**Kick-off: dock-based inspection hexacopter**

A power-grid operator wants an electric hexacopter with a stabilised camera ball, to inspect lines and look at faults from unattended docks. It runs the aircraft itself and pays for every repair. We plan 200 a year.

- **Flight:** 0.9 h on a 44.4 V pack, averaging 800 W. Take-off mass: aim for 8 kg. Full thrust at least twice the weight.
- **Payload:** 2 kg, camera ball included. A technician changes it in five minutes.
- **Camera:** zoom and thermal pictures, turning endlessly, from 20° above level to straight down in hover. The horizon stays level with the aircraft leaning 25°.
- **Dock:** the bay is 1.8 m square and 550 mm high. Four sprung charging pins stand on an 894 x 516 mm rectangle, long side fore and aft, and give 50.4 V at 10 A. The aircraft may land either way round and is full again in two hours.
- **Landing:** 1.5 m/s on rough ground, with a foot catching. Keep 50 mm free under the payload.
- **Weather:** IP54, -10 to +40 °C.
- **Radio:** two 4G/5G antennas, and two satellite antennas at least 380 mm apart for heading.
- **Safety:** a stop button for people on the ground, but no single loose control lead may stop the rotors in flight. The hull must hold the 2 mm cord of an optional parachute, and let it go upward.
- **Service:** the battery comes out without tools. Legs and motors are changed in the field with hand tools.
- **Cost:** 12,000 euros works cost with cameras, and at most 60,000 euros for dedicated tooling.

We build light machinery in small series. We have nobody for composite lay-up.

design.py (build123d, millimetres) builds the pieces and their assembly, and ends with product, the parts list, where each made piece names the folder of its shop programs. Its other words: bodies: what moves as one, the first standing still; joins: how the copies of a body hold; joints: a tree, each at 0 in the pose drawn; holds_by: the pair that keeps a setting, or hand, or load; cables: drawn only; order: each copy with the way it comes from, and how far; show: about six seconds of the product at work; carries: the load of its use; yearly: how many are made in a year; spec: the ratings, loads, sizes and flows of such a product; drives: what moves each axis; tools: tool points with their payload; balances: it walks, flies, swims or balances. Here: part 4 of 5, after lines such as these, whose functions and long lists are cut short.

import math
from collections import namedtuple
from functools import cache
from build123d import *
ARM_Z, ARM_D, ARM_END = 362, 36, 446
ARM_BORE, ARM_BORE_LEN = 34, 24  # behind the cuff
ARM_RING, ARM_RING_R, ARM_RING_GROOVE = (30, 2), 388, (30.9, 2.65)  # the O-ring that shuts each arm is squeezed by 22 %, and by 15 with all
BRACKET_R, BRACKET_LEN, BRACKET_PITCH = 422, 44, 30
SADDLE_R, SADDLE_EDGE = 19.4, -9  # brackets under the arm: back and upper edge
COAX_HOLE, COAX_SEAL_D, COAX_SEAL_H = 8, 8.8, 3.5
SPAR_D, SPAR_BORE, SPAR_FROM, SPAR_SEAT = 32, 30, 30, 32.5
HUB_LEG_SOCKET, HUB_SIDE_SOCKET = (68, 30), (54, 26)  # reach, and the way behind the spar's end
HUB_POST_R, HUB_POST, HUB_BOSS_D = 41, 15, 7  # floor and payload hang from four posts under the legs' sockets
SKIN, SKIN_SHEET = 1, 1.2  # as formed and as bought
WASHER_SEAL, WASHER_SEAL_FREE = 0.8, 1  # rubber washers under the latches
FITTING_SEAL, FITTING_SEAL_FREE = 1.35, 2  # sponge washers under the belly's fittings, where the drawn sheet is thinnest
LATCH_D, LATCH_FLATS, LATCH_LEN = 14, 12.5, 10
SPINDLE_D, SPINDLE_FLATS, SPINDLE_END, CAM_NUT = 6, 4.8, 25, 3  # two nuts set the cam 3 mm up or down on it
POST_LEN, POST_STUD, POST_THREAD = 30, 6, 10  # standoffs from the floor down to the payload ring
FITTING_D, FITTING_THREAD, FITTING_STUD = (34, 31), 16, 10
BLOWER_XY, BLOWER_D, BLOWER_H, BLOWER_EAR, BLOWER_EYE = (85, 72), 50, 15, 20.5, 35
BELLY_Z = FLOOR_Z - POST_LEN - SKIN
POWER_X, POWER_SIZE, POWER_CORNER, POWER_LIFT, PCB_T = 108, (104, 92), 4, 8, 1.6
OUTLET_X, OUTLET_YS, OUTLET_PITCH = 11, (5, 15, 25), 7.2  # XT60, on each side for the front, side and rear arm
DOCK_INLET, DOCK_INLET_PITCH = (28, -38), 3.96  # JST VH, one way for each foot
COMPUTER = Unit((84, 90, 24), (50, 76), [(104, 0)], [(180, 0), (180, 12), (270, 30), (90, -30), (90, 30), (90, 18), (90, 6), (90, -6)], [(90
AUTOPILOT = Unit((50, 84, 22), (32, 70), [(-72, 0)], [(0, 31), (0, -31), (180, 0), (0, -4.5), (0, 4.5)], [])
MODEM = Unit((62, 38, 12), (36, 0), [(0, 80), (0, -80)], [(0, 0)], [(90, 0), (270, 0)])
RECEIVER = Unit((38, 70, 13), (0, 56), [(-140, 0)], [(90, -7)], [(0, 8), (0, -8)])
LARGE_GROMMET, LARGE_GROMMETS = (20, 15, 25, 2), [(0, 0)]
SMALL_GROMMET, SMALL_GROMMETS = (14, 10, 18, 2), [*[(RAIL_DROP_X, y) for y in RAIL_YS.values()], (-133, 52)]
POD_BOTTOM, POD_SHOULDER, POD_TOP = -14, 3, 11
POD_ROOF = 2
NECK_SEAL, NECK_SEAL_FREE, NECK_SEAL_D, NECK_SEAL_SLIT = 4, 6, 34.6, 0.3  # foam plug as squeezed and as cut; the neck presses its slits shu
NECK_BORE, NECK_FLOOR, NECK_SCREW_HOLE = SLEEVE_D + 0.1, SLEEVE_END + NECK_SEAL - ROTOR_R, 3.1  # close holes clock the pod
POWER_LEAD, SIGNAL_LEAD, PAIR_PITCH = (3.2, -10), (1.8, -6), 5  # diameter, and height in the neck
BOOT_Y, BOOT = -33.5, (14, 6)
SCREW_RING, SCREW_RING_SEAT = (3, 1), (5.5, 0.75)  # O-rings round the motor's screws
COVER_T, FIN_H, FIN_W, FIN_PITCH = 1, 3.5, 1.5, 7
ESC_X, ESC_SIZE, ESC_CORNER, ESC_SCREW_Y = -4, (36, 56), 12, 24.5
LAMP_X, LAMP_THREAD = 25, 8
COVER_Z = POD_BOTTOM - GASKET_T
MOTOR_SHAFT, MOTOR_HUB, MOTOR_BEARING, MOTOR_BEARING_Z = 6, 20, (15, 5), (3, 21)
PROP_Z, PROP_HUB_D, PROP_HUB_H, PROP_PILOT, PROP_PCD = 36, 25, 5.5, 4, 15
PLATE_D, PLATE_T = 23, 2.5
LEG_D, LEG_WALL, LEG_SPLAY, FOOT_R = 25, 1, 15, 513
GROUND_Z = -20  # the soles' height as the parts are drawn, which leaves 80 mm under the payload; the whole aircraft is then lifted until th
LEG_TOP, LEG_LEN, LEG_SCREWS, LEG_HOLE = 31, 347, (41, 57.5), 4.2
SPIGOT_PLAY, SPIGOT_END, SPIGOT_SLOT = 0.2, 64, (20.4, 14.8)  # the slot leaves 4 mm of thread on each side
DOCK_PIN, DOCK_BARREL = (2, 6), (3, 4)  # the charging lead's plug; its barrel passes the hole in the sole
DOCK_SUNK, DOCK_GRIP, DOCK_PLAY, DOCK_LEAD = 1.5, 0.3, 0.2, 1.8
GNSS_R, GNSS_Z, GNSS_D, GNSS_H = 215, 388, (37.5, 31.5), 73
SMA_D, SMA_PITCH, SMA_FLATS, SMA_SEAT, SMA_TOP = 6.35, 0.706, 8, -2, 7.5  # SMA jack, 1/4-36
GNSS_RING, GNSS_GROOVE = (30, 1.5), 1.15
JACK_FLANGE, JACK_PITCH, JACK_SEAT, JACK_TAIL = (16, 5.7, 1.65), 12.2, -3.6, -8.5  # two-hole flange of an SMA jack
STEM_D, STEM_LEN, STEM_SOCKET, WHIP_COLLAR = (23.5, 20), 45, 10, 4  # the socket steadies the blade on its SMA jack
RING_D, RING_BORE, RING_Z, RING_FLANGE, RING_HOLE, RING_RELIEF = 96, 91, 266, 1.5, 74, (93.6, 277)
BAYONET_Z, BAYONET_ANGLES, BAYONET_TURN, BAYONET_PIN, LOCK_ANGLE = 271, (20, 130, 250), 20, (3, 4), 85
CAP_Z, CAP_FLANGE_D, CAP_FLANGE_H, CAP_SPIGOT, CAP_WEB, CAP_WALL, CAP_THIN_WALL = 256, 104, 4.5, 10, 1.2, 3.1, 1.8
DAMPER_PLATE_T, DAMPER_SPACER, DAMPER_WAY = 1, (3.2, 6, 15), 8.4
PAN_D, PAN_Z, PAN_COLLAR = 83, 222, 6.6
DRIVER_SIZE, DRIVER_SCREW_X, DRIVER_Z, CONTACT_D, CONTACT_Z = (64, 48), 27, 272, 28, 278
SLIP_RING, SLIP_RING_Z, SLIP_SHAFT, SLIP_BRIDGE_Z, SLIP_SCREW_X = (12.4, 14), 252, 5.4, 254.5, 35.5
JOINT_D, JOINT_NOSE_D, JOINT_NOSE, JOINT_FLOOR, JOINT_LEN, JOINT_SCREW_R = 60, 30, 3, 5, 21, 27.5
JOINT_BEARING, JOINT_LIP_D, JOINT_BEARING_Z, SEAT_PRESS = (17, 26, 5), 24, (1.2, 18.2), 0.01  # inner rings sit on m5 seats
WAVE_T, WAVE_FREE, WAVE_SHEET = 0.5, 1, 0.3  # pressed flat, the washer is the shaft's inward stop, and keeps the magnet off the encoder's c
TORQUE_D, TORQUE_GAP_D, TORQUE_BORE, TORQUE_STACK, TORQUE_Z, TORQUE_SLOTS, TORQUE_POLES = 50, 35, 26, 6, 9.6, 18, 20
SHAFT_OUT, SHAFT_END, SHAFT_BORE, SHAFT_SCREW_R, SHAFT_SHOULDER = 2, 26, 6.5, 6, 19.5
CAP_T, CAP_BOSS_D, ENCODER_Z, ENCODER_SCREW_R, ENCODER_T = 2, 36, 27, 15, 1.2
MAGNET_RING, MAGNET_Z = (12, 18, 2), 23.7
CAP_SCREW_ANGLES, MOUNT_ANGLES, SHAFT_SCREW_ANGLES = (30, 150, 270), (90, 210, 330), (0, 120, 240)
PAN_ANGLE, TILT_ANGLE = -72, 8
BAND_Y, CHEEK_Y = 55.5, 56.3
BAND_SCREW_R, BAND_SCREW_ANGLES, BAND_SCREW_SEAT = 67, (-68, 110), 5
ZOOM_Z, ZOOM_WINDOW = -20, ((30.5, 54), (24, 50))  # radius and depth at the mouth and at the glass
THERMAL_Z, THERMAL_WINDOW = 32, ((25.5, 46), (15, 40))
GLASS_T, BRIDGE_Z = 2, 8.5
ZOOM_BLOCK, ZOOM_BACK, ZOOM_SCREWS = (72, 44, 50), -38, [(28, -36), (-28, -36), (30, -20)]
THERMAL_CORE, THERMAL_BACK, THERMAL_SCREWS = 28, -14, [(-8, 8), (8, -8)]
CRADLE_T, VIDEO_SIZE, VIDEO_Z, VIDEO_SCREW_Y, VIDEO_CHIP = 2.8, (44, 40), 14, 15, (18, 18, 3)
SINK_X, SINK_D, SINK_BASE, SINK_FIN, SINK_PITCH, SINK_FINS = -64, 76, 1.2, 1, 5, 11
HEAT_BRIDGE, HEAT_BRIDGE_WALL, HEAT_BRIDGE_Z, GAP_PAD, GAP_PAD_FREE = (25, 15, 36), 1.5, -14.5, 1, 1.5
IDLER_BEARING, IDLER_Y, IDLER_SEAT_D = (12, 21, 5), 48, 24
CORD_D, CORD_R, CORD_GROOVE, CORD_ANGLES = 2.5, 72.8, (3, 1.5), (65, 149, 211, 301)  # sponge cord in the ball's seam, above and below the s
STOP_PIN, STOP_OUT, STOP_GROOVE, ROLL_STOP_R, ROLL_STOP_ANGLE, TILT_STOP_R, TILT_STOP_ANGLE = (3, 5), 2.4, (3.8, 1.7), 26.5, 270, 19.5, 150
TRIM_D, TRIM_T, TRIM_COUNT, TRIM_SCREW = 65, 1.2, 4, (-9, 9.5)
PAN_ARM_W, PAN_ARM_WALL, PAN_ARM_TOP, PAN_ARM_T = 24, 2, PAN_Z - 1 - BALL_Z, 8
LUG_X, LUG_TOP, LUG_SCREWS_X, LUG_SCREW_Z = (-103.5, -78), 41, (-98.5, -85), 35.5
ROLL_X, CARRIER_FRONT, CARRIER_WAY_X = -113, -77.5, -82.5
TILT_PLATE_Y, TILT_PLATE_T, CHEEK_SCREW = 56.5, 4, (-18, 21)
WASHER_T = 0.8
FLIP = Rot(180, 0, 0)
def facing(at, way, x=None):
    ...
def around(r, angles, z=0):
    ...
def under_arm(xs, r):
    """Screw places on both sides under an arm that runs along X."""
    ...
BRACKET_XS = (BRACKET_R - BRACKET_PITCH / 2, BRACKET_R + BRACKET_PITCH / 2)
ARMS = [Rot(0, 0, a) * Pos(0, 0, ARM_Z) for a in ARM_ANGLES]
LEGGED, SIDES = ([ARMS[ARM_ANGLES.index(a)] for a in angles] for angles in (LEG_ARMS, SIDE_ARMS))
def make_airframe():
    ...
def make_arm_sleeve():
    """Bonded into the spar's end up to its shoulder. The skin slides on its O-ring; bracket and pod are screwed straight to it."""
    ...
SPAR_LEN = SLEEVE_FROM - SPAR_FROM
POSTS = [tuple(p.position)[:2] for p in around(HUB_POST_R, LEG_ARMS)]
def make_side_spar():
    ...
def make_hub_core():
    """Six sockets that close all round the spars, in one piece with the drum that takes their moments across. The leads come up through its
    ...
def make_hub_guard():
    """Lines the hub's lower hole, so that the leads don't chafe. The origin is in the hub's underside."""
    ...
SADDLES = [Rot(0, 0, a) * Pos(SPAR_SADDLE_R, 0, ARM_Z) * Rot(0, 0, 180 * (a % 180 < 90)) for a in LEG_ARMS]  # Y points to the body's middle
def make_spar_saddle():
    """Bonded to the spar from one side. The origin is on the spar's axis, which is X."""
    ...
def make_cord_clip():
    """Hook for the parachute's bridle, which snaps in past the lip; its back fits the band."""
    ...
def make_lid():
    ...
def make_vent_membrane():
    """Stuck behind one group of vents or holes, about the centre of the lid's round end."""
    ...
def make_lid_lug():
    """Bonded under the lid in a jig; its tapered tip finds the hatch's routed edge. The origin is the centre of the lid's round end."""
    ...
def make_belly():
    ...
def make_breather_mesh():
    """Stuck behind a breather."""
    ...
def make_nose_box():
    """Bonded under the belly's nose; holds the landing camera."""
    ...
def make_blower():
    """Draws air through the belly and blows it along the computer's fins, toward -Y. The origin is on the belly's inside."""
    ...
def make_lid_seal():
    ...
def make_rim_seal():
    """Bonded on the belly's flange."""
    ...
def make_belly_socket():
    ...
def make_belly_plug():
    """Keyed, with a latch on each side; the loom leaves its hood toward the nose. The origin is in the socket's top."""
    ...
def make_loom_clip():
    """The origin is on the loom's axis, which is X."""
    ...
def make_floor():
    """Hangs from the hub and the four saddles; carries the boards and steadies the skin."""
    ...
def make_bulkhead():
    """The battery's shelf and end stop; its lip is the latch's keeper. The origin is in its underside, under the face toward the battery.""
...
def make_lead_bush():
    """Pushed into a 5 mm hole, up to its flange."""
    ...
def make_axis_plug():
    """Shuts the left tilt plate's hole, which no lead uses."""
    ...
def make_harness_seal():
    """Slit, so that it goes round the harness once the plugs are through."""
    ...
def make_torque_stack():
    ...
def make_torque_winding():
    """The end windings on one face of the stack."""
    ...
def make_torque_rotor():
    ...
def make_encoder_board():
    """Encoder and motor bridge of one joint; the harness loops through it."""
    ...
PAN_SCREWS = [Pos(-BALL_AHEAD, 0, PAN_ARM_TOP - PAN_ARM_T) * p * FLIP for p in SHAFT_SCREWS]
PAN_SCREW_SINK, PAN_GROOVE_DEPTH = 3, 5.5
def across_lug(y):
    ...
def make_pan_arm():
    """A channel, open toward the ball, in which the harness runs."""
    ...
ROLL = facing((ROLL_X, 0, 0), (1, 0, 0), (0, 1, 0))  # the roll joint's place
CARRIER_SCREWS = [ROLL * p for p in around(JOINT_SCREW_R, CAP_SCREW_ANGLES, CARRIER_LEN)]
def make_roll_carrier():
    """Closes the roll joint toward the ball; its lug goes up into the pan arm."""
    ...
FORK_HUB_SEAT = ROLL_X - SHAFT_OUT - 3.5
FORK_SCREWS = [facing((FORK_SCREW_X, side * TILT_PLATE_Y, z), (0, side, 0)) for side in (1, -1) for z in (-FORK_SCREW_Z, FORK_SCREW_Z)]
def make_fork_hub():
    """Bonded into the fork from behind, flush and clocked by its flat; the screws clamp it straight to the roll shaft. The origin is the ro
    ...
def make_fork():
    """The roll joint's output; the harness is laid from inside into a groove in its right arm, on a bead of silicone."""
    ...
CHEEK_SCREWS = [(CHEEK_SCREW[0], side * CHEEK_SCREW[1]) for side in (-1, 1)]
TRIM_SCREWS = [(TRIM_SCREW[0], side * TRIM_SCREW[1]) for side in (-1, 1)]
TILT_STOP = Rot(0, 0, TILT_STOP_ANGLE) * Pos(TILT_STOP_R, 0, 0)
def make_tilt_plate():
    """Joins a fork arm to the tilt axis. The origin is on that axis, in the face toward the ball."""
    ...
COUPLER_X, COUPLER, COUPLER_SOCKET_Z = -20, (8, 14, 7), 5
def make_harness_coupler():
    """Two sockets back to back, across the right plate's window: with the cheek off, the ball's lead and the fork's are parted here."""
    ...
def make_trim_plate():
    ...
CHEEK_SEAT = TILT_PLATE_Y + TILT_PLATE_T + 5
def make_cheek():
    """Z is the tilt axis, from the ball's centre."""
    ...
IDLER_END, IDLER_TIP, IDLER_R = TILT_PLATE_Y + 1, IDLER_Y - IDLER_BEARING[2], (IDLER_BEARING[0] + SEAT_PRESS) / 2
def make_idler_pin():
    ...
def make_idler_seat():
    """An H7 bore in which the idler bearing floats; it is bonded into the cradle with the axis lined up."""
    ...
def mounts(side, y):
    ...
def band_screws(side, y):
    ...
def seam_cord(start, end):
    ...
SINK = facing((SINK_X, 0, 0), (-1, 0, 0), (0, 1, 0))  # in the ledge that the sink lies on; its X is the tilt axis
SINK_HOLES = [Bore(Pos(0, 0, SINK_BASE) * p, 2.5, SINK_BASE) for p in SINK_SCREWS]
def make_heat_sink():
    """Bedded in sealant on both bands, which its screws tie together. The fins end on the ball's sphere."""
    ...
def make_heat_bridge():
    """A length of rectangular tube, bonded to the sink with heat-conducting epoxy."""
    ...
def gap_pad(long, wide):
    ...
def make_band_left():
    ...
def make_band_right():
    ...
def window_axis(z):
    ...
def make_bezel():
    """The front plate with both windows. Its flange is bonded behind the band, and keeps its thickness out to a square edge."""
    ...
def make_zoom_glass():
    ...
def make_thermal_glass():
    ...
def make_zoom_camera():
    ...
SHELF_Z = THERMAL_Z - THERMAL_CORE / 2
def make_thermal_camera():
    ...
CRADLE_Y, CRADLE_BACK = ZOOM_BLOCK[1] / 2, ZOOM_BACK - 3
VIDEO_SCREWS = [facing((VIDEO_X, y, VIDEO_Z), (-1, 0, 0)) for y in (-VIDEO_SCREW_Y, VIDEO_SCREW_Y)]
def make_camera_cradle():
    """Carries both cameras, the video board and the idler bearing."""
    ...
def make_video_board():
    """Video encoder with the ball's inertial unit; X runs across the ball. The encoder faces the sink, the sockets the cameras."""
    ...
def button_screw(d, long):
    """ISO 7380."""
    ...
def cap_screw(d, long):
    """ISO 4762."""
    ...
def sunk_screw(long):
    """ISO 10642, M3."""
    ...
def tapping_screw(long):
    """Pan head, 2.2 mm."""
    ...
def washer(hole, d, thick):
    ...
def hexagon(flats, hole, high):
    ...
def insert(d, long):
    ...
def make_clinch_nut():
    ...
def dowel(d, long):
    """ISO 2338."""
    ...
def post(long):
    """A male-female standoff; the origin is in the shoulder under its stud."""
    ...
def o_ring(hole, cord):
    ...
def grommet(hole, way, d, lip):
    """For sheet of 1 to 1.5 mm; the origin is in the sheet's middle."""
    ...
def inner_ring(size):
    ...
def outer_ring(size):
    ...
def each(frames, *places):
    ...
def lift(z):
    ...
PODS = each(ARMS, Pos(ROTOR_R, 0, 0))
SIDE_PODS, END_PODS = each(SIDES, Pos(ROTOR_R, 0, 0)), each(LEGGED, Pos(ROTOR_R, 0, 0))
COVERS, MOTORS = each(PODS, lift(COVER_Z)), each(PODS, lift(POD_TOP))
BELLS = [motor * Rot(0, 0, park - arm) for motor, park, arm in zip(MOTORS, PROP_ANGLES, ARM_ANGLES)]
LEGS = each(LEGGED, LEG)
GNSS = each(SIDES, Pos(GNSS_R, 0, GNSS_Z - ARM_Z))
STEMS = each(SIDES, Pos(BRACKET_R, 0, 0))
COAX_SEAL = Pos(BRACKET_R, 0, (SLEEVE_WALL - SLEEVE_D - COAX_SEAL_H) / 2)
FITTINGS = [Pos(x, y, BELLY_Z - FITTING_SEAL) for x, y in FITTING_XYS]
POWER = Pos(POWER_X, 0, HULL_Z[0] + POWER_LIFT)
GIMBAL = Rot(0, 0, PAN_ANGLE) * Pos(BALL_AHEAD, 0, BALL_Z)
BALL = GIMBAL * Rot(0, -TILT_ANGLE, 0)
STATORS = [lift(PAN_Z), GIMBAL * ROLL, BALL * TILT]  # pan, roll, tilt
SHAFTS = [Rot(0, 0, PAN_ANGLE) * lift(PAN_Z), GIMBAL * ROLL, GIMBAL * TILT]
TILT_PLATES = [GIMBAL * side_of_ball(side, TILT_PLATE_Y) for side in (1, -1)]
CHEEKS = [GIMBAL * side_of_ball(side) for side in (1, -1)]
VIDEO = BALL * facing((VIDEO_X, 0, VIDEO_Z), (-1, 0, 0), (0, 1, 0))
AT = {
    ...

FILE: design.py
    "Fitting seal": FITTINGS,
    "Fitting nut": each(FITTINGS, lift(FITTING_SEAL + SKIN)),
    "Pod": PODS,
    "Neck screw": each(PODS, *under_arm(NECK_XS, ARM_D / 2)),
    "Neck seal": each(PODS, facing((NECK_FLOOR - NECK_SEAL_FREE, 0, 0), (1, 0, 0), (0, 1, 0))),
    "Screw ring": each(MOTORS, *[lift(-SCREW_RING_SEAT[1] / 2) * p for p in MOTOR_SCREWS]),
    "Pod gasket": COVERS,
    "Pod cover": COVERS,
    "Cover screw": each(COVERS, *[lift(-COVER_T) * p * FLIP for p in COVER_SCREWS]),
    "Speed controller": each(COVERS, Pos(ESC_X, 0, 0)),
    "Controller screw": each(COVERS, *[Pos(x, y, 2) for x, y in ESC_SCREWS]),
    "Green lamp": each(SIDE_PODS[:1], Pos(LAMP_X, 0, COVER_Z - COVER_T - FIN_H)),
    "Red lamp": each(SIDE_PODS[1:], Pos(LAMP_X, 0, COVER_Z - COVER_T - FIN_H)),
    "Vent plug": each(END_PODS, Pos(LAMP_X, 0, COVER_Z - COVER_T - FIN_H)),
    "Motor base": MOTORS,
    "Motor stator": MOTORS,
    "Motor winding": MOTORS,
    "Motor boot": MOTORS,
    "Motor bearing": each(MOTORS, *map(lift, MOTOR_BEARING_Z)),
    "Motor ring": BELLS,
    "Motor bell": BELLS,
    "Motor screw": each(MOTORS, *[lift(-POD_ROOF) * p * FLIP for p in MOTOR_SCREWS]),
    "Propeller CCW": each(BELLS[::2], lift(PROP_Z)),
    "Propeller CW": each(BELLS[1::2], lift(PROP_Z)),
    "Propeller plate": each(BELLS, lift(PROP_Z + PROP_HUB_H)),
    "Propeller screw": each(BELLS, *[lift(PROP_Z + PROP_HUB_H + PLATE_T) * p for p in PROP_SCREWS]),
    "Leg bracket": LEGS,
    "Bracket screw": each(LEGGED + SIDES, *under_arm(BRACKET_XS, SADDLE_R)),
    "Leg": each(LEGS, lift(-LEG_TOP)),
    "Leg screw": each(LEGS, *across_leg(LEG_D / 2)),
    "Foot": each(LEGS, lift(-LEG_TOP - LEG_LEN)),
    "Dock contact": each(LEGS, lift(DOCK_Z - LEG_TOP - LEG_LEN)),
    "Dock plug": each(LEGS, lift(DOCK_Z + DOCK_LEN - LEG_TOP - LEG_LEN)),
    "Antenna saddle": GNSS,
    "Satellite antenna": GNSS,
    "Saddle seal": each(GNSS, lift(GNSS_AXIS)),
    "Antenna jack": GNSS,
    "Jack screw": each(GNSS, *[p * lift(JACK_FLANGE[2]) for p in JACK_SCREWS]),
    "Stem jack": each(STEMS, STEM_JACK),
    "Stem screw": each(STEMS, STEM_SCREW),
    "Jack nut": each(STEMS, STEM_JACK),
    "Antenna ring": each(GNSS, lift(GNSS_GROOVE / 2)),
    "Coax grommet": each(SIDES, COAX_SEAL),
    "Sleeve plug": each(LEGGED, COAX_SEAL),
    "Antenna bracket": STEMS,
    "Cellular antenna": each(STEMS, lift(-STEM_LEN)),
    "Payload ring": [Pos()],
    "Ring screw": [Pos(x, y, BELLY_Z - RING_FLANGE) * FLIP for x, y in POSTS],
    "Coupling screw": round_ring(RING_D / 2 - 0.04, LOCK_ANGLE),
    "Bayonet pin": round_ring(RING_D / 2 - BAYONET_PIN[1] - 0.05, *BAYONET_ANGLES),
    "Ring seal": [lift(CAP_SHOULDER)],
    "Stage seal": [lift(CAP_SHOULDER - CAP_WEB) * FLIP],
    "Gimbal cap": [Pos()],
    "Gimbal driver": [lift(DRIVER_Z)],
    "Driver screw": [Pos(x, y, DRIVER_Z + PCB_T) for x, y in DRIVER_SCREWS],
    "Damper": each([lift(DAMPER_Z)], *DAMPERS),
    "Damper washer": each([lift(PLATE_Z)], *DAMPERS),
    "Damper spacer": each([lift(SPACER_Z)], *DAMPERS),
    "Damper bolt": [lift(PLATE_Z) * p * FLIP for p in DAMPERS],
    "Pan housing": [Pos()],
    "Slip ring bridge": [lift(SLIP_BRIDGE_Z)],
    "Bridge screw": [p * lift(2) for p in SLIP_SCREWS],
    "Slip ring": [Pos()],
    "Slip ring rotor": [Rot(0, 0, PAN_ANGLE)],
    "Joint housing": STATORS[::2],
    "Roll housing": STATORS[1:2],
    "Joint cap": STATORS,
    "Joint shaft": SHAFTS,
    "Torque stack": each(STATORS, lift(TORQUE_Z)),
    "Torque winding": each(STATORS, lift(TORQUE_Z) * FLIP, lift(TORQUE_Z + TORQUE_STACK)),
    "Torque rotor": each(SHAFTS, lift(ROTOR_Z[0])),
    "Joint outer ring": each(STATORS, *map(lift, JOINT_BEARING_Z)),
    "Joint inner ring": each(SHAFTS, *map(lift, JOINT_BEARING_Z)),
    "Wave washer": each(STATORS, lift(BEARING_TOPS[1] + WAVE_T / 2)),
    "Lead bush": each(STATORS, *around(LEAD_HOLE_R, [LEAD_ANGLE], CAP_TOP)),
    "Harness seal": [GIMBAL * Pos(CARRIER_WAY_X, 0, LUG_TOP), TILT_PLATES[1] * lift(TILT_PLATE_T)],
    "Axis plug": [TILT_PLATES[0] * lift(TILT_PLATE_T)],
    "Encoder magnet": each(SHAFTS, lift(MAGNET_Z)),
    "Encoder board": each(STATORS, lift(ENCODER_Z)),
    "Encoder screw": each(STATORS, *[lift(ENCODER_Z + ENCODER_T) * p for p in ENCODER_SCREWS]),
    "Cap screw": each(STATORS[::2], *around(JOINT_SCREW_R, CAP_SCREW_ANGLES, CAP_TOP)),
    "Carrier screw": each([GIMBAL], *CARRIER_SCREWS),
    "Mount screw": [*[p * FLIP for p in around(JOINT_SCREW_R, MOUNT_ANGLES, PAN_Z + MOUNT_SEAT)],
                    *each([BALL], *mounts(1, BAND_Y - MOUNT_SEAT), *mounts(-1, BAND_Y - MOUNT_SEAT))],
    "Pan arm": [GIMBAL],
    "Pan screw": [GIMBAL * p * lift(-PAN_SCREW_SINK) for p in PAN_SCREWS],
    "Pan liner": [SHAFTS[0] * lift(SHAFT_END - 5)],
    "Stop pin": [STATORS[1] * ROLL_STOP * lift(STOP_PIN[1] - STOP_OUT) * FLIP, TILT_PLATES[0] * TILT_STOP * lift(STOP_PIN[1] - STOP_OUT) * FLIP],
    "Lug screw": each([GIMBAL], *across_lug(PAN_ARM_W / 2)),
    "Roll carrier": [GIMBAL],
    "Fork": [GIMBAL],
    "Fork hub": [GIMBAL * ROLL],
    "Fork insert": each([GIMBAL], *FORK_SCREWS),
    "Fork screw": [GIMBAL * p * lift(TILT_PLATE_T) for p in FORK_SCREWS],
    "Hub screw": [*[GIMBAL * ROLL * lift(FORK_HUB_SEAT - ROLL_X) * p * FLIP for p in SHAFT_SCREWS],
                  *each(TILT_PLATES, *[lift(TILT_PLATE_T) * p for p in SHAFT_SCREWS])],
    "Tilt plate": TILT_PLATES,
    "Trim plate": [TILT_PLATES[1] * lift(TILT_PLATE_T + k * TRIM_T) for k in range(TRIM_COUNT)],
    "Trim screw": [TILT_PLATES[1] * Pos(x, y, TILT_PLATE_T + TRIM_COUNT * TRIM_T) for x, y in TRIM_SCREWS],
    "Harness coupler": [TILT_PLATES[1] * Pos(COUPLER_X, 0, TILT_PLATE_T)],
    "Cheek": CHEEKS,
    "Cheek screw": each(CHEEKS, *[Pos(x, y, CHEEK_SEAT) for x, y in CHEEK_SCREWS]),
    "Idler pin": CHEEKS[1:],
    "Idler liner": each(CHEEKS[1:], lift(IDLER_TIP)),
    "Idler inner ring": each(CHEEKS[1:], lift(IDLER_TIP)),
    "Idler outer ring": each(CHEEKS[1:], lift(IDLER_TIP)),
    "Idler seat": CHEEKS[1:],
    "Seam cord": [BALL],
    "Lower seam cord": [BALL],
    "Band left": [BALL],
    "Band right": [BALL],
    "Band screw": each([BALL], *band_screws(-1, BAND_SCREW_SEAT)),
    "Bezel": [BALL],
    "Zoom glass": [BALL * window_axis(ZOOM_Z) * lift(ZOOM_WINDOW[1][1] - GLASS_T - 1)],
    "Thermal glass": [BALL * window_axis(THERMAL_Z) * lift(THERMAL_WINDOW[1][1] - GLASS_T - 1)],
    "Camera cradle": [BALL],
    "Cradle insert": each([BALL], *mounts(-1, BAND_Y - JOINT_NOSE)),
    "Zoom camera": [BALL],
    "Thermal camera": [BALL],
    "Camera screw": each([BALL], *[Pos(x, y, SHELF_Z - CRADLE_T) * FLIP for x, y in THERMAL_SCREWS],
                         *[facing((x, -CRADLE_Y - CRADLE_T, z), (0, -1, 0)) for x, z in ZOOM_SCREWS]),
    "Video board": [VIDEO],
    "Video screw": [BALL * p * lift(PCB_T) for p in VIDEO_SCREWS],
    "Heat sink": [BALL * SINK],
    "Sink screw": [BALL * SINK * hole.place for hole in SINK_HOLES],
    "Heat bridge": [BALL * facing((SINK_X + HEAT_BRIDGE[0] / 2, 0, HEAT_BRIDGE_Z), (0, 1, 0), (1, 0, 0))],
    "Encoder pad": [BALL * facing((SINK_X, 0, VIDEO_Z), (1, 0, 0), (0, 1, 0))],
    "Camera pad": [BALL * facing((SINK_X + HEAT_BRIDGE[0], 0, HEAT_BRIDGE_Z), (1, 0, 0), (0, 1, 0))],
}


def copies(name, piece):
    return [lift(-GROUND_Z) * place * piece for place in AT[name]]


if __name__ == "__main__":
    assembly = Compound(children=[
        *copies("Airframe", make_airframe()),  # Airframe
        *copies("Arm sleeve", make_arm_sleeve()),  # Arm sleeve
        *copies("Spar", washer(SPAR_BORE, SPAR_D, SPAR_LEN)),  # Spar
        *copies("Side spar", make_side_spar()),  # Side spar
        *copies("Hub core", make_hub_core()),  # Hub core
        *copies("Spar ring", o_ring((ARM_RING_GROOVE[0] + ARM_BORE) / 2 - ARM_RING[1], ARM_RING[1])),  # Spar ring
        *copies("Hub post", post(HUB_POST)),  # Hub post
        *copies("Spar saddle", make_spar_saddle()),  # Spar saddle
        *copies("Saddle insert", insert(3, 5)),  # Saddle insert
        *copies("Saddle washer", washer(3.2, 9, WASHER_T)),  # Saddle washer
        *copies("Saddle screw", button_screw(3, 6)),  # Saddle screw
        *copies("Cord clip", make_cord_clip()),  # Cord clip
        *copies("Clip screw", tapping_screw(6.5)),  # Clip screw
        *copies("Lid", make_lid()),  # Lid
        *copies("Lid lug", make_lid_lug()),  # Lid lug
        *copies("Vent membrane", make_vent_membrane()),  # Vent membrane
        *copies("Belly", make_belly()),  # Belly
        *copies("Nose box", make_nose_box()),  # Nose box
        *copies("Intake mesh", washer(0, BLOWER_EYE - 0.5, 0.3)),  # Intake mesh
        *copies("Breather mesh", make_breather_mesh()),  # Breather mesh
        *copies("Blower", make_blower()),  # Blower
        *copies("Blower screw", tapping_screw(6.5)),  # Blower screw
        *copies("Lid seal", make_lid_seal()),  # Lid seal
        *copies("Rim seal", make_rim_seal()),  # Rim seal
        *copies("Belly socket", make_belly_socket()),  # Belly socket
        *copies("Belly plug", make_belly_plug()),  # Belly plug
        *copies("Loom clip", make_loom_clip()),  # Loom clip
        *copies("Loom screw", button_screw(3, 6)),  # Loom screw
        *copies("Floor", make_floor()),  # Floor
        *copies("Clinch nut", make_clinch_nut()),  # Clinch nut
        *copies("Large grommet", grommet(*LARGE_GROMMET)),  # Large grommet
        *copies("Small grommet", grommet(*SMALL_GROMMET)),  # Small grommet
        *copies("Floor washer", washer(3.2, 9, WASHER_T)),  # Floor washer
        *copies("Floor screw", button_screw(3, 6)),  # Floor screw
        *copies("Rim screw", button_screw(3, 5)),  # Rim screw
        *copies("Bulkhead", make_bulkhead()),  # Bulkhead
        *copies("Bulkhead screw", button_screw(3, 6)),  # Bulkhead screw
        *copies("Latch body", make_latch_body()),  # Latch body
        *copies("Latch knob", make_latch_knob()),  # Latch knob
        *copies("Latch seal", washer(LATCH_D, 20, WASHER_SEAL_FREE)),  # Latch seal
        *copies("Latch nut", hexagon(17, LATCH_D, 3)),  # Latch nut
        *copies("Latch cam", make_latch_cam()),  # Latch cam
        *copies("Cam nut", hexagon(10, SPINDLE_D, CAM_NUT)),  # Cam nut
        *copies("Battery", make_battery()),  # Battery
        *copies("Hub guard", make_hub_guard()),  # Hub guard
        *copies("Battery pad", make_battery_pad()),  # Battery pad
        *copies("Battery strap", make_battery_strap()),  # Battery strap
        *copies("Power board", make_power_board()),  # Power board
        *copies("Board standoff", hexagon(5.5, 3, POWER_LIFT)),  # Board standoff
        *copies("Board screw", button_screw(3, 5)),  # Board screw
        *copies("Computer", make_computer()),  # Computer
        *copies("Flight controller", make_flight_controller()),  # Flight controller
        *copies("Modem", make_modem()),  # Modem
        *copies("Satellite receiver", make_satellite_receiver()),  # Satellite receiver
        *copies("Unit screw", button_screw(3, 6)),  # Unit screw
        *copies("Deck screw", button_screw(3, 5)),  # Deck screw
        *copies("Payload post", post(POST_LEN)),  # Payload post
        *copies("Landing camera", make_landing_camera()),  # Landing camera
        *copies("Range sensor", make_range_sensor()),  # Range sensor

        *copies("Stub antenna", make_stub_antenna()),  # Stub antenna
        *copies("Payload socket", make_payload_socket()),  # Payload socket
        *copies("Stop button", make_stop_button()),  # Stop button
        *copies("Fitting seal", washer(FITTING_THREAD, 22, FITTING_SEAL_FREE)),  # Fitting seal
        *copies("Fitting nut", hexagon(19, FITTING_THREAD, 4)),  # Fitting nut
        *copies("Pod", make_pod()),  # Pod
        *copies("Neck screw", button_screw(3, 5)),  # Neck screw
        *copies("Neck seal", make_neck_seal()),  # Neck seal
        *copies("Screw ring", o_ring(*SCREW_RING)),  # Screw ring
        *copies("Pod gasket", make_pod_gasket()),  # Pod gasket
        *copies("Pod cover", make_pod_cover()),  # Pod cover
        *copies("Cover screw", button_screw(2.5, 6)),  # Cover screw
        *copies("Speed controller", make_speed_controller()),  # Speed controller
        *copies("Controller screw", button_screw(2.5, 6)),  # Controller screw
        *copies("Green lamp", make_lamp()),  # Green lamp
        *copies("Red lamp", make_lamp()),  # Red lamp
        *copies("Vent plug", make_vent_plug()),  # Vent plug
        *copies("Motor base", make_motor_base()),  # Motor base
        *copies("Motor stator", make_motor_stator()),  # Motor stator
        *copies("Motor winding", make_motor_winding()),  # Motor winding
        *copies("Motor boot", make_motor_boot()),  # Motor boot
        *copies("Motor bearing", make_motor_bearing()),  # Motor bearing
        *copies("Motor ring", make_motor_ring()),  # Motor ring
        *copies("Motor bell", make_motor_bell()),  # Motor bell
        *copies("Motor screw", button_screw(3, 6)),  # Motor screw
        *copies("Propeller CCW", make_propeller_ccw()),  # Propeller CCW
        *copies("Propeller CW", make_propeller_cw()),  # Propeller CW
        *copies("Propeller plate", make_propeller_plate()),  # Propeller plate
        *copies("Propeller screw", button_screw(3, 12)),  # Propeller screw
        *copies("Leg bracket", make_leg_bracket()),  # Leg bracket
        *copies("Bracket screw", button_screw(3, 6)),  # Bracket screw
        *copies("Leg", make_leg()),  # Leg
        *copies("Leg screw", button_screw(4, 6)),  # Leg screw
        *copies("Foot", make_foot()),  # Foot
        *copies("Dock contact", make_dock_contact()),  # Dock contact
        *copies("Dock plug", make_dock_plug()),  # Dock plug
        *copies("Antenna saddle", make_antenna_saddle()),  # Antenna saddle
        *copies("Satellite antenna", make_satellite_antenna()),  # Satellite antenna
        *copies("Saddle seal", make_saddle_seal()),  # Saddle seal
        *copies("Antenna jack", make_antenna_jack()),  # Antenna jack
        *copies("Jack screw", tapping_screw(6.5)),  # Jack screw
        *copies("Stem jack", make_stem_jack()),  # Stem jack
        *copies("Stem screw", tapping_screw(6.5)),  # Stem screw
        *copies("Jack nut", hexagon(SMA_FLATS, SMA_D, 1.8)),  # Jack nut
        *copies("Antenna ring", o_ring(*GNSS_RING)),  # Antenna ring
        *copies("Coax grommet", washer(1.8, COAX_SEAL_D, COAX_SEAL_H)),  # Coax grommet
        *copies("Sleeve plug", washer(DOCK_LEAD, COAX_SEAL_D, COAX_SEAL_H)),  # Sleeve plug
        *copies("Antenna bracket", make_antenna_bracket()),  # Antenna bracket
        *copies("Cellular antenna", make_cellular_antenna()),  # Cellular antenna
        *copies("Payload ring", make_payload_ring()),  # Payload ring
        *copies("Ring screw", cap_screw(3, 10)),  # Ring screw
        *copies("Coupling screw", sunk_screw(6)),  # Coupling screw
        *copies("Bayonet pin", dowel(*BAYONET_PIN)),  # Bayonet pin
        *copies("Ring seal", make_ring_seal()),  # Ring seal
        *copies("Stage seal", make_stage_seal()),  # Stage seal
        *copies("Gimbal cap", make_gimbal_cap()),  # Gimbal cap
        *copies("Gimbal driver", make_gimbal_driver()),  # Gimbal driver
        *copies("Driver screw", button_screw(2.5, 6)),  # Driver screw
        *copies("Damper", make_damper()),  # Damper
        *copies("Damper washer", make_damper_washer()),  # Damper washer
        *copies("Damper spacer", washer(*DAMPER_SPACER)),  # Damper spacer
        *copies("Damper bolt", button_screw(3, 25)),  # Damper bolt
        *copies("Pan housing", make_pan_housing()),  # Pan housing
        *copies("Slip ring bridge", make_slip_ring_bridge()),  # Slip ring bridge
        *copies("Bridge screw", tapping_screw(6.5)),  # Bridge screw
        *copies("Slip ring", make_slip_ring()),  # Slip ring
        *copies("Slip ring rotor", make_slip_ring_rotor()),  # Slip ring rotor
        *copies("Joint housing", make_joint_housing()),  # Joint housing
        *copies("Roll housing", make_roll_housing()),  # Roll housing
        *copies("Joint cap", make_joint_cap()),  # Joint cap
        *copies("Joint shaft", make_joint_shaft()),  # Joint shaft
        *copies("Torque stack", make_torque_stack()),  # Torque stack
        *copies("Torque winding", make_torque_winding()),  # Torque winding
        *copies("Torque rotor", make_torque_rotor()),  # Torque rotor
        *copies("Joint outer ring", outer_ring(JOINT_BEARING)),  # Joint outer ring
        *copies("Joint inner ring", inner_ring(JOINT_BEARING)),  # Joint inner ring
        *copies("Wave washer", make_wave_washer()),  # Wave washer
        *copies("Lead bush", make_lead_bush()),  # Lead bush
        *copies("Harness seal", make_harness_seal()),  # Harness seal
        *copies("Axis plug", make_axis_plug()),  # Axis plug
        *copies("Encoder magnet", washer(*MAGNET_RING)),  # Encoder magnet
        *copies("Encoder board", make_encoder_board()),  # Encoder board
        *copies("Encoder screw", cap_screw(2, 4)),  # Encoder screw
        *copies("Cap screw", button_screw(2.5, 6)),  # Cap screw
        *copies("Carrier screw", button_screw(2.5, 20)),  # Carrier screw
        *copies("Mount screw", button_screw(2.5, 6)),  # Mount screw
        *copies("Pan arm", make_pan_arm()),  # Pan arm
        *copies("Pan screw", cap_screw(2.5, 10)),  # Pan screw
        *copies("Pan liner", washer(SLIP_SHAFT, SHAFT_BORE + 0.2, 5)),  # Pan liner
        *copies("Idler liner", washer(SLIP_SHAFT, SHAFT_BORE + 0.2, IDLER_END - IDLER_TIP - 2)),  # Idler liner
        *copies("Stop pin", dowel(*STOP_PIN)),  # Stop pin
        *copies("Lug screw", button_screw(2.5, 6)),  # Lug screw
        *copies("Roll carrier", make_roll_carrier()),  # Roll carrier
        *copies("Fork", make_fork()),  # Fork
        *copies("Fork hub", make_fork_hub()),  # Fork hub
        *copies("Fork insert", insert(2.5, 4)),  # Fork insert
        *copies("Fork screw", button_screw(2.5, 8)),  # Fork screw
        *copies("Hub screw", cap_screw(2.5, 8)),  # Hub screw
        *copies("Tilt plate", make_tilt_plate()),  # Tilt plate
        *copies("Trim plate", make_trim_plate()),  # Trim plate
        *copies("Trim screw", button_screw(2.5, 8)),  # Trim screw
        *copies("Harness coupler", make_harness_coupler()),  # Harness coupler
        *copies("Cheek", make_cheek()),  # Cheek
        *copies("Cheek screw", cap_screw(2, 8)),  # Cheek screw
        *copies("Idler pin", make_idler_pin()),  # Idler pin
        *copies("Idler inner ring", inner_ring(IDLER_BEARING)),  # Idler inner ring
        *copies("Idler outer ring", outer_ring(IDLER_BEARING)),  # Idler outer ring
        *copies("Idler seat", make_idler_seat()),  # Idler seat
        *copies("Seam cord", seam_cord(*CORD_ANGLES[:2])),  # Seam cord
        *copies("Lower seam cord", seam_cord(*CORD_ANGLES[2:])),  # Lower seam cord
        *copies("Band left", make_band_left()),  # Band left
        *copies("Band right", make_band_right()),  # Band right
        *copies("Band screw", tapping_screw(13)),  # Band screw
        *copies("Bezel", make_bezel()),  # Bezel
        *copies("Zoom glass", make_zoom_glass()),  # Zoom glass
        *copies("Thermal glass", make_thermal_glass()),  # Thermal glass
        *copies("Camera cradle", make_camera_cradle()),  # Camera cradle
        *copies("Cradle insert", insert(2.5, 4)),  # Cradle insert
        *copies("Zoom camera", make_zoom_camera()),  # Zoom camera
        *copies("Thermal camera", make_thermal_camera()),  # Thermal camera
        *copies("Camera screw", cap_screw(2, 6)),  # Camera screw
        *copies("Video board", make_video_board()),  # Video board
        *copies("Video screw", tapping_screw(6.5)),  # Video screw
        *copies("Heat sink", make_heat_sink()),  # Heat sink
        *copies("Sink screw", tapping_screw(6.5)),  # Sink screw
        *copies("Heat bridge", make_heat_bridge()),  # Heat bridge
        *copies("Encoder pad", gap_pad(*VIDEO_CHIP[:2])),  # Encoder pad
        *copies("Camera pad", gap_pad(HEAT_BRIDGE[2], HEAT_BRIDGE[1])),  # Camera pad
    ])


# ======== The product

def named(name, *numbers):
    return [f"{name}-{k}" for k in numbers or range(1, len(AT[name]) + 1)]


def share(name, k, owners):
    """The copies that belong to the k-th of so many owners."""
    count = len(AT[name]) // owners
    return named(name, *range((k - 1) * count + 1, k * count + 1))


def every(*names):
    return [copy for name in names for copy in named(name)]


def point(place, at=(0, 0, 0)):
    """On the aircraft as it stands on the ground."""
    return [round(v, 3) for v in (lift(-GROUND_Z) * place * Pos(*at)).position]


def way(place, along=(0, 0, 1)):
    return [round(v, 6) for v in (place * Pos(*along)).position - place.position]


def place_of(copy):
    name, _, number = copy.rpartition("-")
    return AT[name][int(number) - 1]


def put(pieces, along=(0, 0, 1), travel=25):
    """Each copy comes from that side of its own; those that come the same way go in together."""
    sides = {}
    for copy in pieces:
        sides.setdefault(tuple(way(place_of(copy), along)), []).append(copy)
    return [{"put": together, "from": list(side), "travel": travel} for side, together in sides.items()]


def group(name, steps, side, travel):
    return [{"group": name, "steps": steps}, {"put": ["@" + name], "from": side, "travel": travel}]


def first(*pieces):
    return [{"put": list(pieces)}]


BELOW, AHEAD, BEHIND = (0, 0, -1), (1, 0, 0), (-1, 0, 0)
MOTOR_FIXED, MOTOR_TURNING = ("Motor base", "Motor stator", "Motor winding", "Motor boot", "Motor bearing"), ("Motor ring", "Motor bell")
HOUSINGS = ["Joint housing-1", "Roll housing-1", "Joint housing-2"]
JOINT_FIXED = ("Joint cap", "Torque stack", "Torque winding", "Joint outer ring", "Wave washer", "Encoder board", "Encoder screw")
JOINT_TURNING = ("Joint shaft", "Torque rotor", "Joint inner ring", "Encoder magnet")
PROPS = [f"Propeller {'CW' if k % 2 else 'CCW'}-{k // 2 + 1}" for k in range(6)]
SPARS = ["Spar-1", "Side spar-1", "Spar-2", "Spar-3", "Side spar-2", "Spar-4"]
POD_PLUGS = ["Vent plug-1", "Green lamp-1", "Vent plug-2", "Vent plug-3", "Red lamp-1", "Vent plug-4"]


def shares(names, k, owners):
    return [copy for name in names for copy in share(name, k, owners)]


def pod_steps(k):
    def own(*names):
        return shares(names, k, 6)
    cover = first(*own("Pod cover")) + put(own("Speed controller")) + put(own("Controller screw")) + put([POD_PLUGS[k - 1]], BELOW)
    pod = [*first(*own("Pod")), *put(own("Screw ring")), *put(own(*MOTOR_FIXED), travel=40), *put(own("Motor screw"), travel=35), *put(own("Pod gasket"), BELOW),
           *group(f"cover {k}", cover, list(BELOW), 30), *put(own("Cover screw")), *put(own("Neck seal"), BELOW, 50)]
    pod[2]["put"] += own(*MOTOR_TURNING)
    return group(f"pod {k}", pod, way(PODS[k - 1], AHEAD), 60) + put(own("Neck screw"))


def joint_steps(k):
    def own(*names):
        return shares(names, k, 3)
    inward = way(STATORS[k - 1])
    outer, inner = own("Joint outer ring"), own("Joint inner ring")
    shaft = [*first(*own("Joint shaft")), *put(own("Torque rotor")), *put([inner[0], outer[0]], BELOW), *put([inner[1], outer[1]]), *put(own("Encoder magnet"))]
    return [*first(HOUSINGS[k - 1]), {"put": own("Torque stack", "Torque winding"), "from": inward, "travel": 25},
            *group(f"shaft {k}", shaft, inward, 35), *put(own("Wave washer")), *put(own("Joint cap")), *put(named("Lead bush", k)),
            *put(own("Encoder board")), *put(own("Encoder screw"))]


def spar_steps(k):
    sleeve = first(f"Arm sleeve-{k}") + put(named("Spar ring", k), BELOW, 35)
    return group(f"spar {k}", sleeve + put([SPARS[k - 1]], BELOW, 35), way(ARMS[k - 1], AHEAD), ARM_END)


hub_steps = [*first("Hub core-1"), *put(named("Hub guard"), BELOW), *put(named("Hub post"))]
# The frame is bonded in a jig that holds the six sleeves by their screw holes, which clocks the rotors; pins through the skin's slots clock the side spars' holes.
frame_steps = [*spar_steps(2), {"group": "hub", "steps": hub_steps}, {"put": ["@hub"], "path": [[0, SPAR_FROM - HUB_SIDE_SOCKET[0] - 1, 0], [0, 0, 90]]},
               *[step for k in (1, 3, 4, 5, 6) for step in spar_steps(k)], *put(every("Coax grommet", "Sleeve plug"), BELOW), *put(named("Leg bracket"), BELOW),
               *[step for k in (1, 2) for step in group(f"stem {k}", first(f"Antenna bracket-{k}") + put(named("Stem jack", k), BELOW, 40)
                                                        + put(named("Jack nut", k)) + put(named("Stem screw", k)), list(BELOW), 25)], *put(named("Bracket screw"))]
# The saddles go on with slow epoxy, and floor and shelves follow while it is wet: the floor's holes take their pilots and set them.
saddle_steps = [step for k, saddle in enumerate(SADDLES, 1) for step in (
    {"group": f"spar saddle {k}", "steps": first(f"Spar saddle-{k}") + put(share("Saddle insert", k, 4))},
    {"put": [f"@spar saddle {k}"], "path": [[round(24 * v, 3) for v in way(saddle, (0, 1, 0))], [0, 0, 85]]})]
# The rails' leads and the belly's loom are plugged in while the floor lies on the bench.
floor_steps = [*first("Floor-1"), *put(named("Clinch nut"), travel=4), *put(every("Large grommet", "Small grommet")),
               *put(every("Satellite receiver", "Board standoff")), *put(named("Deck screw")),
               *put(every("Computer", "Flight controller", "Modem")), *put(named("Unit screw")), *put(named("Power board")), *put(named("Board screw")),
               *put(named("Loom clip"), BELOW), *put(named("Loom screw"))]
belly_steps = [*first("Belly-1"), *put(named("Nose box"), BELOW, 40), *put(named("Landing camera"), travel=45), *put(named("Fitting seal"), BELOW),
               *put(every("Range sensor", "Stub antenna", "Payload socket", "Stop button"), BELOW), *put(named("Fitting nut"), travel=40),
               *put(named("Breather mesh"), BELOW), *put(named("Intake mesh"), travel=40), *put(named("Blower"), travel=40), *put(named("Blower screw")),
               *put(named("Rim seal")), *put(every("Belly socket", "Belly plug"), travel=40)]
lid_steps = [*first("Lid-1"), *put(every("Vent membrane", "Lid lug"), BELOW, 40), *put(named("Latch seal")),
             *[{"put": shares(("Latch body", "Latch knob"), k, 2), "from": [0, 0, 1], "travel": 35} for k in (1, 2)],
             *put(named("Latch nut"), travel=30), *put(named("Cam nut", 1, 3)), *put(named("Latch cam"), BELOW), *put(named("Cam nut", 2, 4))]
cradle_steps = [*first("Camera cradle-1"), *put(named("Cradle insert")), *put(named("Thermal camera"), travel=40), *put(named("Camera screw", 1, 2)),
                *put(named("Zoom camera"), (0, 1, 0), 55), *put(named("Camera screw", 3, 4, 5)), *put(named("Video board")), *put(named("Video screw"))]
left_steps = [*first("Band left-1"), *group("tilt joint", joint_steps(3) + put(named("Cap screw", 4, 5, 6)), way(STATORS[2]), 70), *put(named("Mount screw", 4, 5, 6))]
sink_steps = [*first("Heat sink-1"), *put(named("Heat bridge"), AHEAD), *put(every("Encoder pad", "Camera pad"))]
# The ball's lead is plugged into the video board and drawn out through the idler's bore before the left band goes on.
ball_steps = [*first("Band right-1"), *put(every("Seam cord", "Lower seam cord"), (0, 1, 0)), *group("cradle", cradle_steps, way(BALL, (0, 1, 0)), 70), *put(named("Mount screw", 7, 8, 9)),
              *put(named("Idler seat")), *group("idler", first("Idler pin-1") + put(every("Idler inner ring", "Idler outer ring"), BELOW), way(CHEEKS[1]), 25),
              *group("bezel", first("Bezel-1") + put(every("Zoom glass", "Thermal glass"), BELOW, 40), way(BALL, (0, 1, 0)), 90),
              *group("left band", left_steps, way(BALL, (0, 1, 0)), 70), *put(named("Band screw"), travel=60),
              *group("sink", sink_steps, way(BALL, BEHIND), 40), *put(named("Sink screw")),
              *group("left plate", first("Tilt plate-1") + put(named("Stop pin", 2)), way(TILT_PLATES[0]), 25), *put(["Idler liner-1", "Tilt plate-2"]),
              *put(named("Hub screw", *range(4, 10))), *put(["Axis plug-1", "Harness seal-2", "Harness coupler-1"])]
# The pan joint comes first, with the slip ring's lead down its shaft; that lead is plugged into the roll board through the carrier before this is shut.
roll_steps = [*joint_steps(2), *put(named("Stop pin", 1)), *put(named("Roll carrier"), AHEAD), *put(named("Carrier screw"), travel=30), *put(named("Harness seal", 1)),
              *group("fork", first("Fork-1") + put(named("Fork insert")) + put(named("Fork hub"), BELOW), way(GIMBAL, BEHIND), 70), *put(named("Hub screw", 1, 2, 3))]
slip_steps = [*first("Slip ring bridge-1"), *put(every("Slip ring", "Slip ring rotor")), *put(named("Pan liner"), BELOW)]
cap_steps = [*first("Gimbal cap-1"), *put(every("Ring seal", "Stage seal")), *put(named("Gimbal driver")), *put(named("Driver screw"))]
gimbal_steps = [*first("Pan housing-1"), *group("pan joint", joint_steps(1) + put(named("Cap screw", 1, 2, 3)), [0, 0, 1], 45), *put(named("Mount screw", 1, 2, 3)),
                *group("slip ring", slip_steps, [0, 0, 1], 30), *put(named("Bridge screw")), *[step for k in range(1, 5) for step in put(shares(("Damper", "Damper washer"), k, 4), BELOW)],
                *put(named("Damper spacer")), *group("cap", cap_steps, [0, 0, 1], 25), *put(named("Damper bolt"), travel=60), *put(named("Pan arm"), BELOW, 40), *put(named("Pan screw")),
                *group("roll joint", roll_steps, list(BELOW), 30), *put(named("Lug screw")),
                *group("ball", ball_steps, way(GIMBAL, AHEAD), 120), *put(named("Fork screw")),
                *[step for plate in named("Trim plate") for step in put([plate])], *put(named("Trim screw")), *put(named("Cheek")), *put(named("Cheek screw"))]
order = [
    *first("Airframe-1"), *put(named("Cord clip"), AHEAD), *put(named("Clip screw")), *frame_steps,
    *[step for k in (1, 2) for step in group(f"saddle {k}", first(f"Antenna saddle-{k}") + put(named("Saddle seal", k), BELOW), [0, 0, 1], 25)],
    *put(named("Antenna jack")), *put(named("Jack screw")),  # each pigtail is drawn through its spar and the hub
    *put(named("Antenna ring")), *put(named("Satellite antenna")),
    *[step for k in range(1, 7) for step in pod_steps(k)],  # each with its leads, which are drawn through the spar and the hub
    *put(named("Leg"), BELOW, 45), *put(named("Leg screw")), *put(named("Foot"), BELOW),  # each over its charging lead, which hangs out of the bracket
    *[step for k in range(1, 5) for step in group(f"contact {k}", first(f"Dock contact-{k}") + put(named("Dock plug", k)), way(LEGS[k - 1], BELOW), 25)], *put(named("Cellular antenna"), BELOW),
    *saddle_steps, *group("floor", floor_steps, list(BELOW), 40), *put(every("Payload post", "Saddle washer")), *put(named("Saddle screw")),
    *put(named("Floor washer"), travel=90), *put(named("Floor screw"), travel=90),
    *put(named("Bulkhead"), travel=40), *put(every("Bulkhead screw", "Battery pad"), travel=40), *put(named("Lid seal"), travel=30),
    *group("belly", belly_steps, list(BELOW), 45), *put(named("Rim screw")),  # the loom's plug goes into its socket just before the belly goes up
    *group("ring", first("Payload ring-1") + put(named("Bayonet pin")), list(BELOW), 25), *put(named("Ring screw"), travel=35),
    {"group": "gimbal", "steps": gimbal_steps},
    {"put": ["@gimbal"], "turn": {"at": point(lift(RING_Z)), "axis": [0, 0, 1], "angle": -BAYONET_TURN}, "from": list(BELOW), "travel": 25}, *put(named("Coupling screw")),
    *put(named("Battery"), travel=60), {"put": named("Battery strap"), "in_place": "threaded"},
    *group("lid", lid_steps, [0, 0, 1], 40),
    *put(PROPS), *put(named("Propeller plate")), *put(named("Propeller screw")),
]

bodies = {
    "frame": ["Airframe-1"],
    **{f"rotor {k}": [*shares((*MOTOR_TURNING, "Propeller plate", "Propeller screw"), k, 6), PROPS[k - 1]] for k in range(1, 7)},
    "pan arm": [*shares(JOINT_TURNING, 1, 3), *shares(JOINT_FIXED, 2, 3), *every("Pan arm", "Pan screw", "Lug screw", "Roll carrier", "Carrier screw"),
                HOUSINGS[1], "Slip ring rotor-1", "Pan liner-1", "Harness seal-1", "Stop pin-1", "Lead bush-2"],
    "fork": [*shares(JOINT_TURNING, 2, 3), *shares(JOINT_TURNING, 3, 3), "Stop pin-2", "Harness seal-2", *every("Axis plug", "Trim plate", "Trim screw", "Harness coupler"),
             *every("Fork", "Fork hub", "Fork insert", "Fork screw", "Hub screw", "Tilt plate", "Cheek", "Cheek screw", "Idler pin", "Idler liner", "Idler inner ring")],
    "ball": [*shares(JOINT_FIXED, 3, 3), *named("Cap screw", 4, 5, 6), *named("Mount screw", *range(4, 10)), HOUSINGS[2], "Lead bush-3",
             *every("Band left", "Band right", "Band screw", "Bezel", "Zoom glass", "Thermal glass", "Camera cradle", "Cradle insert", "Zoom camera",
                    "Thermal camera", "Camera screw", "Video board", "Video screw", "Idler outer ring", "Idler seat", "Seam cord", "Lower seam cord",
                    "Heat sink", "Sink screw", "Heat bridge", "Encoder pad", "Camera pad")],
    **{f"latch {k}": shares(("Latch knob", "Latch cam", "Cam nut"), k, 2) for k in (1, 2)},
}


def pairs(one, other, how):
    """Joins each copy of one to its owner among the other's."""
    return [[copy, owner, how] for k, owner in enumerate(named(other), 1) for copy in share(one, k, len(AT[other]))]


joins = [
    *[[spar, other, "glue"] for spar, sleeve in zip(SPARS, named("Arm sleeve")) for other in ("Hub core-1", sleeve)],  # structural epoxy
    *pairs("Fork hub", "Fork", "glue"),  # toughened epoxy; the hub's flange keeps the fork if the bond fails
    *pairs("Spar saddle", "Spar", "glue"), *pairs("Antenna saddle", "Side spar", "glue"), *pairs("Saddle seal", "Antenna saddle", "glue"),
    *pairs("Rim seal", "Belly", "glue"), *pairs("Belly socket", "Belly", "glue"), *pairs("Hub guard", "Hub core", "glue"), *pairs("Lid seal", "Airframe", "press"),
    *[[piece, band, "glue"] for piece in every("Bezel", "Heat sink") for band in every("Band left", "Band right")],  # elastic sealant
    *pairs("Heat bridge", "Heat sink", "glue"), *pairs("Encoder pad", "Heat sink", "glue"), *pairs("Camera pad", "Heat bridge", "glue"),
    *pairs("Nose box", "Belly", "glue"), *pairs("Landing camera", "Nose box", "glue"), *pairs("Battery pad", "Bulkhead", "glue"), *pairs("Foot", "Leg", "glue"),
    *pairs("Battery strap", "Battery", "tie"),  # drawn tight by their buckles
    *pairs("Vent membrane", "Lid", "glue"), *pairs("Lid lug", "Lid", "glue"), *pairs("Intake mesh", "Belly", "glue"), *pairs("Breather mesh", "Belly", "glue"),
    *pairs("Clinch nut", "Floor", "press"), *pairs("Dock contact", "Foot", "press"), *pairs("Dock plug", "Dock contact", "press"),
    *[[plug, holder, "press"] for plug, holder in zip(every("Coax grommet", "Lead bush", "Harness seal", "Stop pin", "Pan liner"),
                                                      [*named("Arm sleeve", 2, 5), *named("Joint cap"), "Roll carrier-1", "Tilt plate-2", HOUSINGS[1], "Tilt plate-1", "Joint shaft-1"])],
    *[[plug, holder, "press"] for plug, holder in zip(every("Sleeve plug", "Axis plug"), [*named("Arm sleeve", 1, 3, 4, 6), "Tilt plate-1"])],
    *pairs("Bayonet pin", "Payload ring", "press"), *pairs("Ring seal", "Gimbal cap", "glue"), *pairs("Stage seal", "Gimbal cap", "glue"),
    *pairs("Slip ring", "Slip ring bridge", "glue"), *pairs("Pan liner", "Slip ring rotor", "press"),
    *pairs("Idler liner", "Idler pin", "press"), ["Harness coupler-1", "Tilt plate-2", "glue"],
    *[[stack, housing, "glue"] for stack, housing in zip(named("Torque stack"), HOUSINGS)],
    *pairs("Torque rotor", "Joint shaft", "glue"), *pairs("Encoder magnet", "Joint shaft", "glue"),
    *pairs("Joint inner ring", "Joint shaft", "press"), *pairs("Idler inner ring", "Idler pin", "press"), *pairs("Idler seat", "Camera cradle", "glue"),
    *pairs("Fork insert", "Fork", "press"), *pairs("Cradle insert", "Camera cradle", "press"), *pairs("Saddle insert", "Spar saddle", "press"),  # melted in
    *pairs("Zoom glass", "Bezel", "glue"), *pairs("Thermal glass", "Bezel", "glue"),
]

# Electrics
#   44.4 V: 19 A in hover, 86 A at full thrust, 112 A at the drives' peak (131 A on a pack sagged to 38 V). Battery (165 A, with its own fuse), 10 mm2 pair,
#       power board; there each drive has a 30 A fuse and an XT60 outlet, and a 2.5 mm2 pair runs through the hub and its spar to its speed controller (40 A),
#       which drives the motor's three phases and the pod's lamp. A short in one pod opens only its own fuse.
#   24 V 3 A, converter with its own fuse, on only while the main switch is armed: payload socket, and across its contacts the gimbal's controller. That feeds the
#       pan joint's board and, through slip ring and harness, the roll joint's board and the video board; both cameras and the tilt joint's board plug into the video board.
#       Each joint's board has its encoder and its 5 A bridge, 3 x 0.25 mm2 from the winding. The harness: 2 x 0.25 mm2, a CAN pair, a screened Ethernet pair.
#   12 V 3 A, converter with its own fuse: computer, which feeds the blower, and both modems, landing camera and range sensor through their USB leads.
#   5 V 2 A, converter with its own fuse: flight controller alone, and through it the satellite receiver. The pack's management bus runs in the same lead.
#       The computer's Ethernet lead brings the flight controller a second 5 V, so that neither lead alone can stop it.
#   Charging, 50.4 V 10 A from the dock: two contacts a pole in the feet, 0.75 mm2 from each through leg, spar and hub to a JST VH of 4 ways, a 15 A fuse and two
#       ideal-diode circuits of 5 mOhm into the battery's rail. These and a bleeder keep the contacts dead outside the dock; the pack's own protection watches the charge.
#   No two of the board's small sockets are alike: 24 V is JST XH of 2 ways, 12 V XH of 3, 5 V PH of 6, the stop button PH of 3, the pack's bus PH of 2.
#   Signals: an isolated CAN pair to each speed controller; Ethernet from the computer to flight controller and payload; a coax to each antenna.
#   Main switch: it is armed from the battery by either of two feeds, the stop button's contact and a transistor that the flight controller's HOLD core keeps on
#       while the rotors turn. So no broken lead, loose plug or restart stops them in flight. The button, pressed out, shorts both feeds, and so does the
#       flight controller's STOP core; on the ground the drives are dead with the button's lead off. There are no brakes.
#       The dock's button and the handset call the STOP core by Wi-Fi, through the computer; the flight controller obeys them only on the ground.
#   Precharge: once armed, 11.75 ohm charge the speed controllers (4.3 A, 14 ms); the main switch begins to close 0.1 s later, and HOLD waits for 2 s.
#   Belly: 24 V, the button's three cores, payload data, landing camera, range sensor, blower and the stub antenna's coax share one loom and one latching plug.
#   Cooling: the blower draws about 6 m3/h through the belly's mesh, along the computer's fins, over power board and battery, and out of the lid's vents.

def spot(place, *at):
    return (place * Pos(*at)).position


def lead(d, finish, *stretches):
    """Straight runs, joined by bends of 3.2 diameters; each stretch is a body and the corners on it."""
    corners = [(body, Vector(corner)) for body, *points in stretches for corner in points]
    ways = [(b - a).normalized() for (_, a), (_, b) in zip(corners, corners[1:])]
    through = [(*corners[0], ways[0])]
    for (body, corner), before, after in zip(corners[1:], ways, ways[1:]):
        back = 3.2 * d * math.tan(math.radians(before.get_angle(after) / 2))
        through += [(body, corner - before * back, before), (body, corner + after * back, after)] if back > 0.02 else [(body, corner, after)]
    through.append((*corners[-1], ways[-1]))
    return [{"d": d, "finish": finish, "through": [[body, [round(v, 2) for v in at + Vector(0, 0, -GROUND_Z)], [round(v, 4) for v in along]] for body, at, along in through]}]


def beside(corners, aside):
    """The corners of a wire that runs beside the given ones."""
    corners, aside = [Vector(corner) for corner in corners], Vector(aside)
    moved = [corners[0] + aside]
    for a, b, c in zip(corners, corners[1:], corners[2:]):
        before, after = (b - a).normalized(), (c - b).normalized()
        mitre = aside - before * (aside.dot(before + after) / before.dot(before + after))
        moved.append(b + mitre)
        aside = mitre - after * mitre.dot(after)
    return [*moved, corners[-1] + aside]


def plug(place, unit, k, out=10):
    """The floor of a unit's socket, and a point in front of it."""
    return [spot(place * sockets(unit)[k], 0, 0, z) for z in (0, out)]

def arm_leads(k):
    """Power, signal and phases of the k-th rotor."""
    arm, pod, motor = ARMS[k], PODS[k], MOTORS[k]
    side, rank = (1, k) if k < 3 else (-1, 5 - k)  # rear, side, front
    outlet, lane, under = spot(POWER, OUTLET_X, side * OUTLET_YS[2 - rank], PCB_T), side * (12.4, 9, 5.6)[rank], ARM_Z - 23.5
    rise, mouth = ((0, -7, -9.5)[rank], lane - side * 1.8), HUB_LEG_SOCKET[0]

    def in_arm(z, end_z, y=0):
        return [spot(pod, *at) for at in ((-300, y, z), (-180, y, end_z), (ESC_X + ESC_INLET_X, y, end_z))]

    def power(finish, sign):
        pair = beside([(outlet.X, outlet.Y, ARM_Z + 7), (outlet.X - 30, lane, under), (POWER_X - POWER_SIZE[0] / 2 - 6, lane, under), (25, rise[1], under), (*rise, under),
                       (*rise, ARM_Z + 1), spot(arm, mouth - 12, 0, 1)], (sign * 1.2, 0, -sign * 1.2))
        pin = outlet + Vector(sign * OUTLET_PITCH / 2, 0, 0)
        return lead(POWER_LEAD[0], finish, ("frame", pin, (pin.X, pin.Y, ARM_Z + 22 - sign * 4), *pair[1:], *in_arm(0, POWER_LEAD[1], sign * PAIR_PITCH / 2)))

    socket = plug(AT["Flight controller"][0], AUTOPILOT, 3 + (side < 0))[0] + Vector(0, 2.2 * (1 - rank) * side, 0)
    up = (1 - 2 * rank, side * 1.1)
    signal = [socket, (-25, socket.Y, socket.Z), (*up, socket.Z), (*up, ARM_Z + 8), spot(arm, mouth, 0, 8), *in_arm(5, SIGNAL_LEAD[1])]
    phases = [[spot(motor, x, y, z - POD_TOP) for y, z in ((ESC_PHASES[1] - 2.5, COVER_Z + 5.5), (BOOT_Y, COVER_Z + 5.5), (BOOT_Y, POD_TOP - 8))] for x in (-1.2, 2, 5.2)]
    return [*power(RED, 1), *power(BLACK, -1), *lead(SIGNAL_LEAD[0], GREY, ("frame", *signal)), *[wire for run in phases for wire in lead(3, BLACK, ("frame", *run))]]


def side_leads(k):
    """Lamp, antennas and modem of the right or left side."""
    arm, side, modem = SIDES[k], (1, -1)[k], AT["Modem"][k]
    lamp = [spot(COVERS[1 + 3 * k], x, 0, z) for x, z in ((LAMP_X, 7 - COVER_T - FIN_H), (LAMP_X, 11), (ESC_X + ESC_LAMP_X, 11), (ESC_X + ESC_LAMP_X, 6))]
    socket = plug(AT["Satellite receiver"][0], RECEIVER, 1 + k, 20)
    satellite = [spot(GNSS[k], 0, 0, JACK_TAIL), spot(arm, GNSS_R, 0, 10), spot(arm, 180, side * 6, 9), spot(arm, HUB_SIDE_SOCKET[0], side * 6, 9),
                 (-5, side * 1.1, ARM_Z + 9), (-5, side * 1.1, socket[0].Z), *socket[::-1]]
    socket = plug(modem, MODEM, 1 + k)[0]
    cellular = [spot(AT["Stem jack"][k], 0, 0, -SMA_TOP), spot(STEMS[k], 0, 0, -4), spot(arm, 370, side * -7, -4), spot(arm, HUB_SIDE_SOCKET[0], side * -7, -4),
                (3, side * 1.1, ARM_Z - 4), (3, side * 1.1, socket.Z), socket]
    data = plug(AT["Computer"][0], COMPUTER, 2 + k, 39)
    return [*lead(1.2, BLACK, ("frame", *lamp)), *lead(1.8, COAX, ("frame", *satellite)), *lead(1.8, COAX, ("frame", *cellular)),
            *lead(2.2, GREY, ("frame", *data, plug(modem, MODEM, 0)[0]))]


def dock_lead(k):
    """From the k-th foot up its leg, through the sleeve's plug, and along spar and hub to the power board."""
    arm, aside, rank = LEGGED[k], (1, 1, -1, -1)[k], (1, -1, -1, 1)[k]  # rear legs rank 1
    pin = spot(POWER, DOCK_INLET[0] + ((0, 2, 1, 3)[k] - 1.5) * DOCK_INLET_PITCH, DOCK_INLET[1], PCB_T)
    trunk = beside([(8, 0, ARM_Z - 4), (8, 0, ARM_Z - 23.5), (60, 0, ARM_Z - 23.5), (76, -2, ARM_Z - 8), (POWER_X, DOCK_INLET[1] + 4, ARM_Z - 4)], (rank, aside, 0))
    up_leg = [spot(AT["Dock plug"][k], 0, 0, DOCK_BARREL[1]), spot(LEGS[k], 0, 0, -SPIGOT_END - 6), spot(arm, BRACKET_R, 0, -28), spot(arm, BRACKET_R, 0, -4)]
    along_arm = [spot(arm, x, -7 * aside * rank, -4) for x in (370, HUB_LEG_SOCKET[0])]
    return lead(DOCK_LEAD, (RED, BLACK)[k % 2], ("frame", *up_leg, *along_arm, *trunk, (pin.X, pin.Y, trunk[-1].Z), pin))
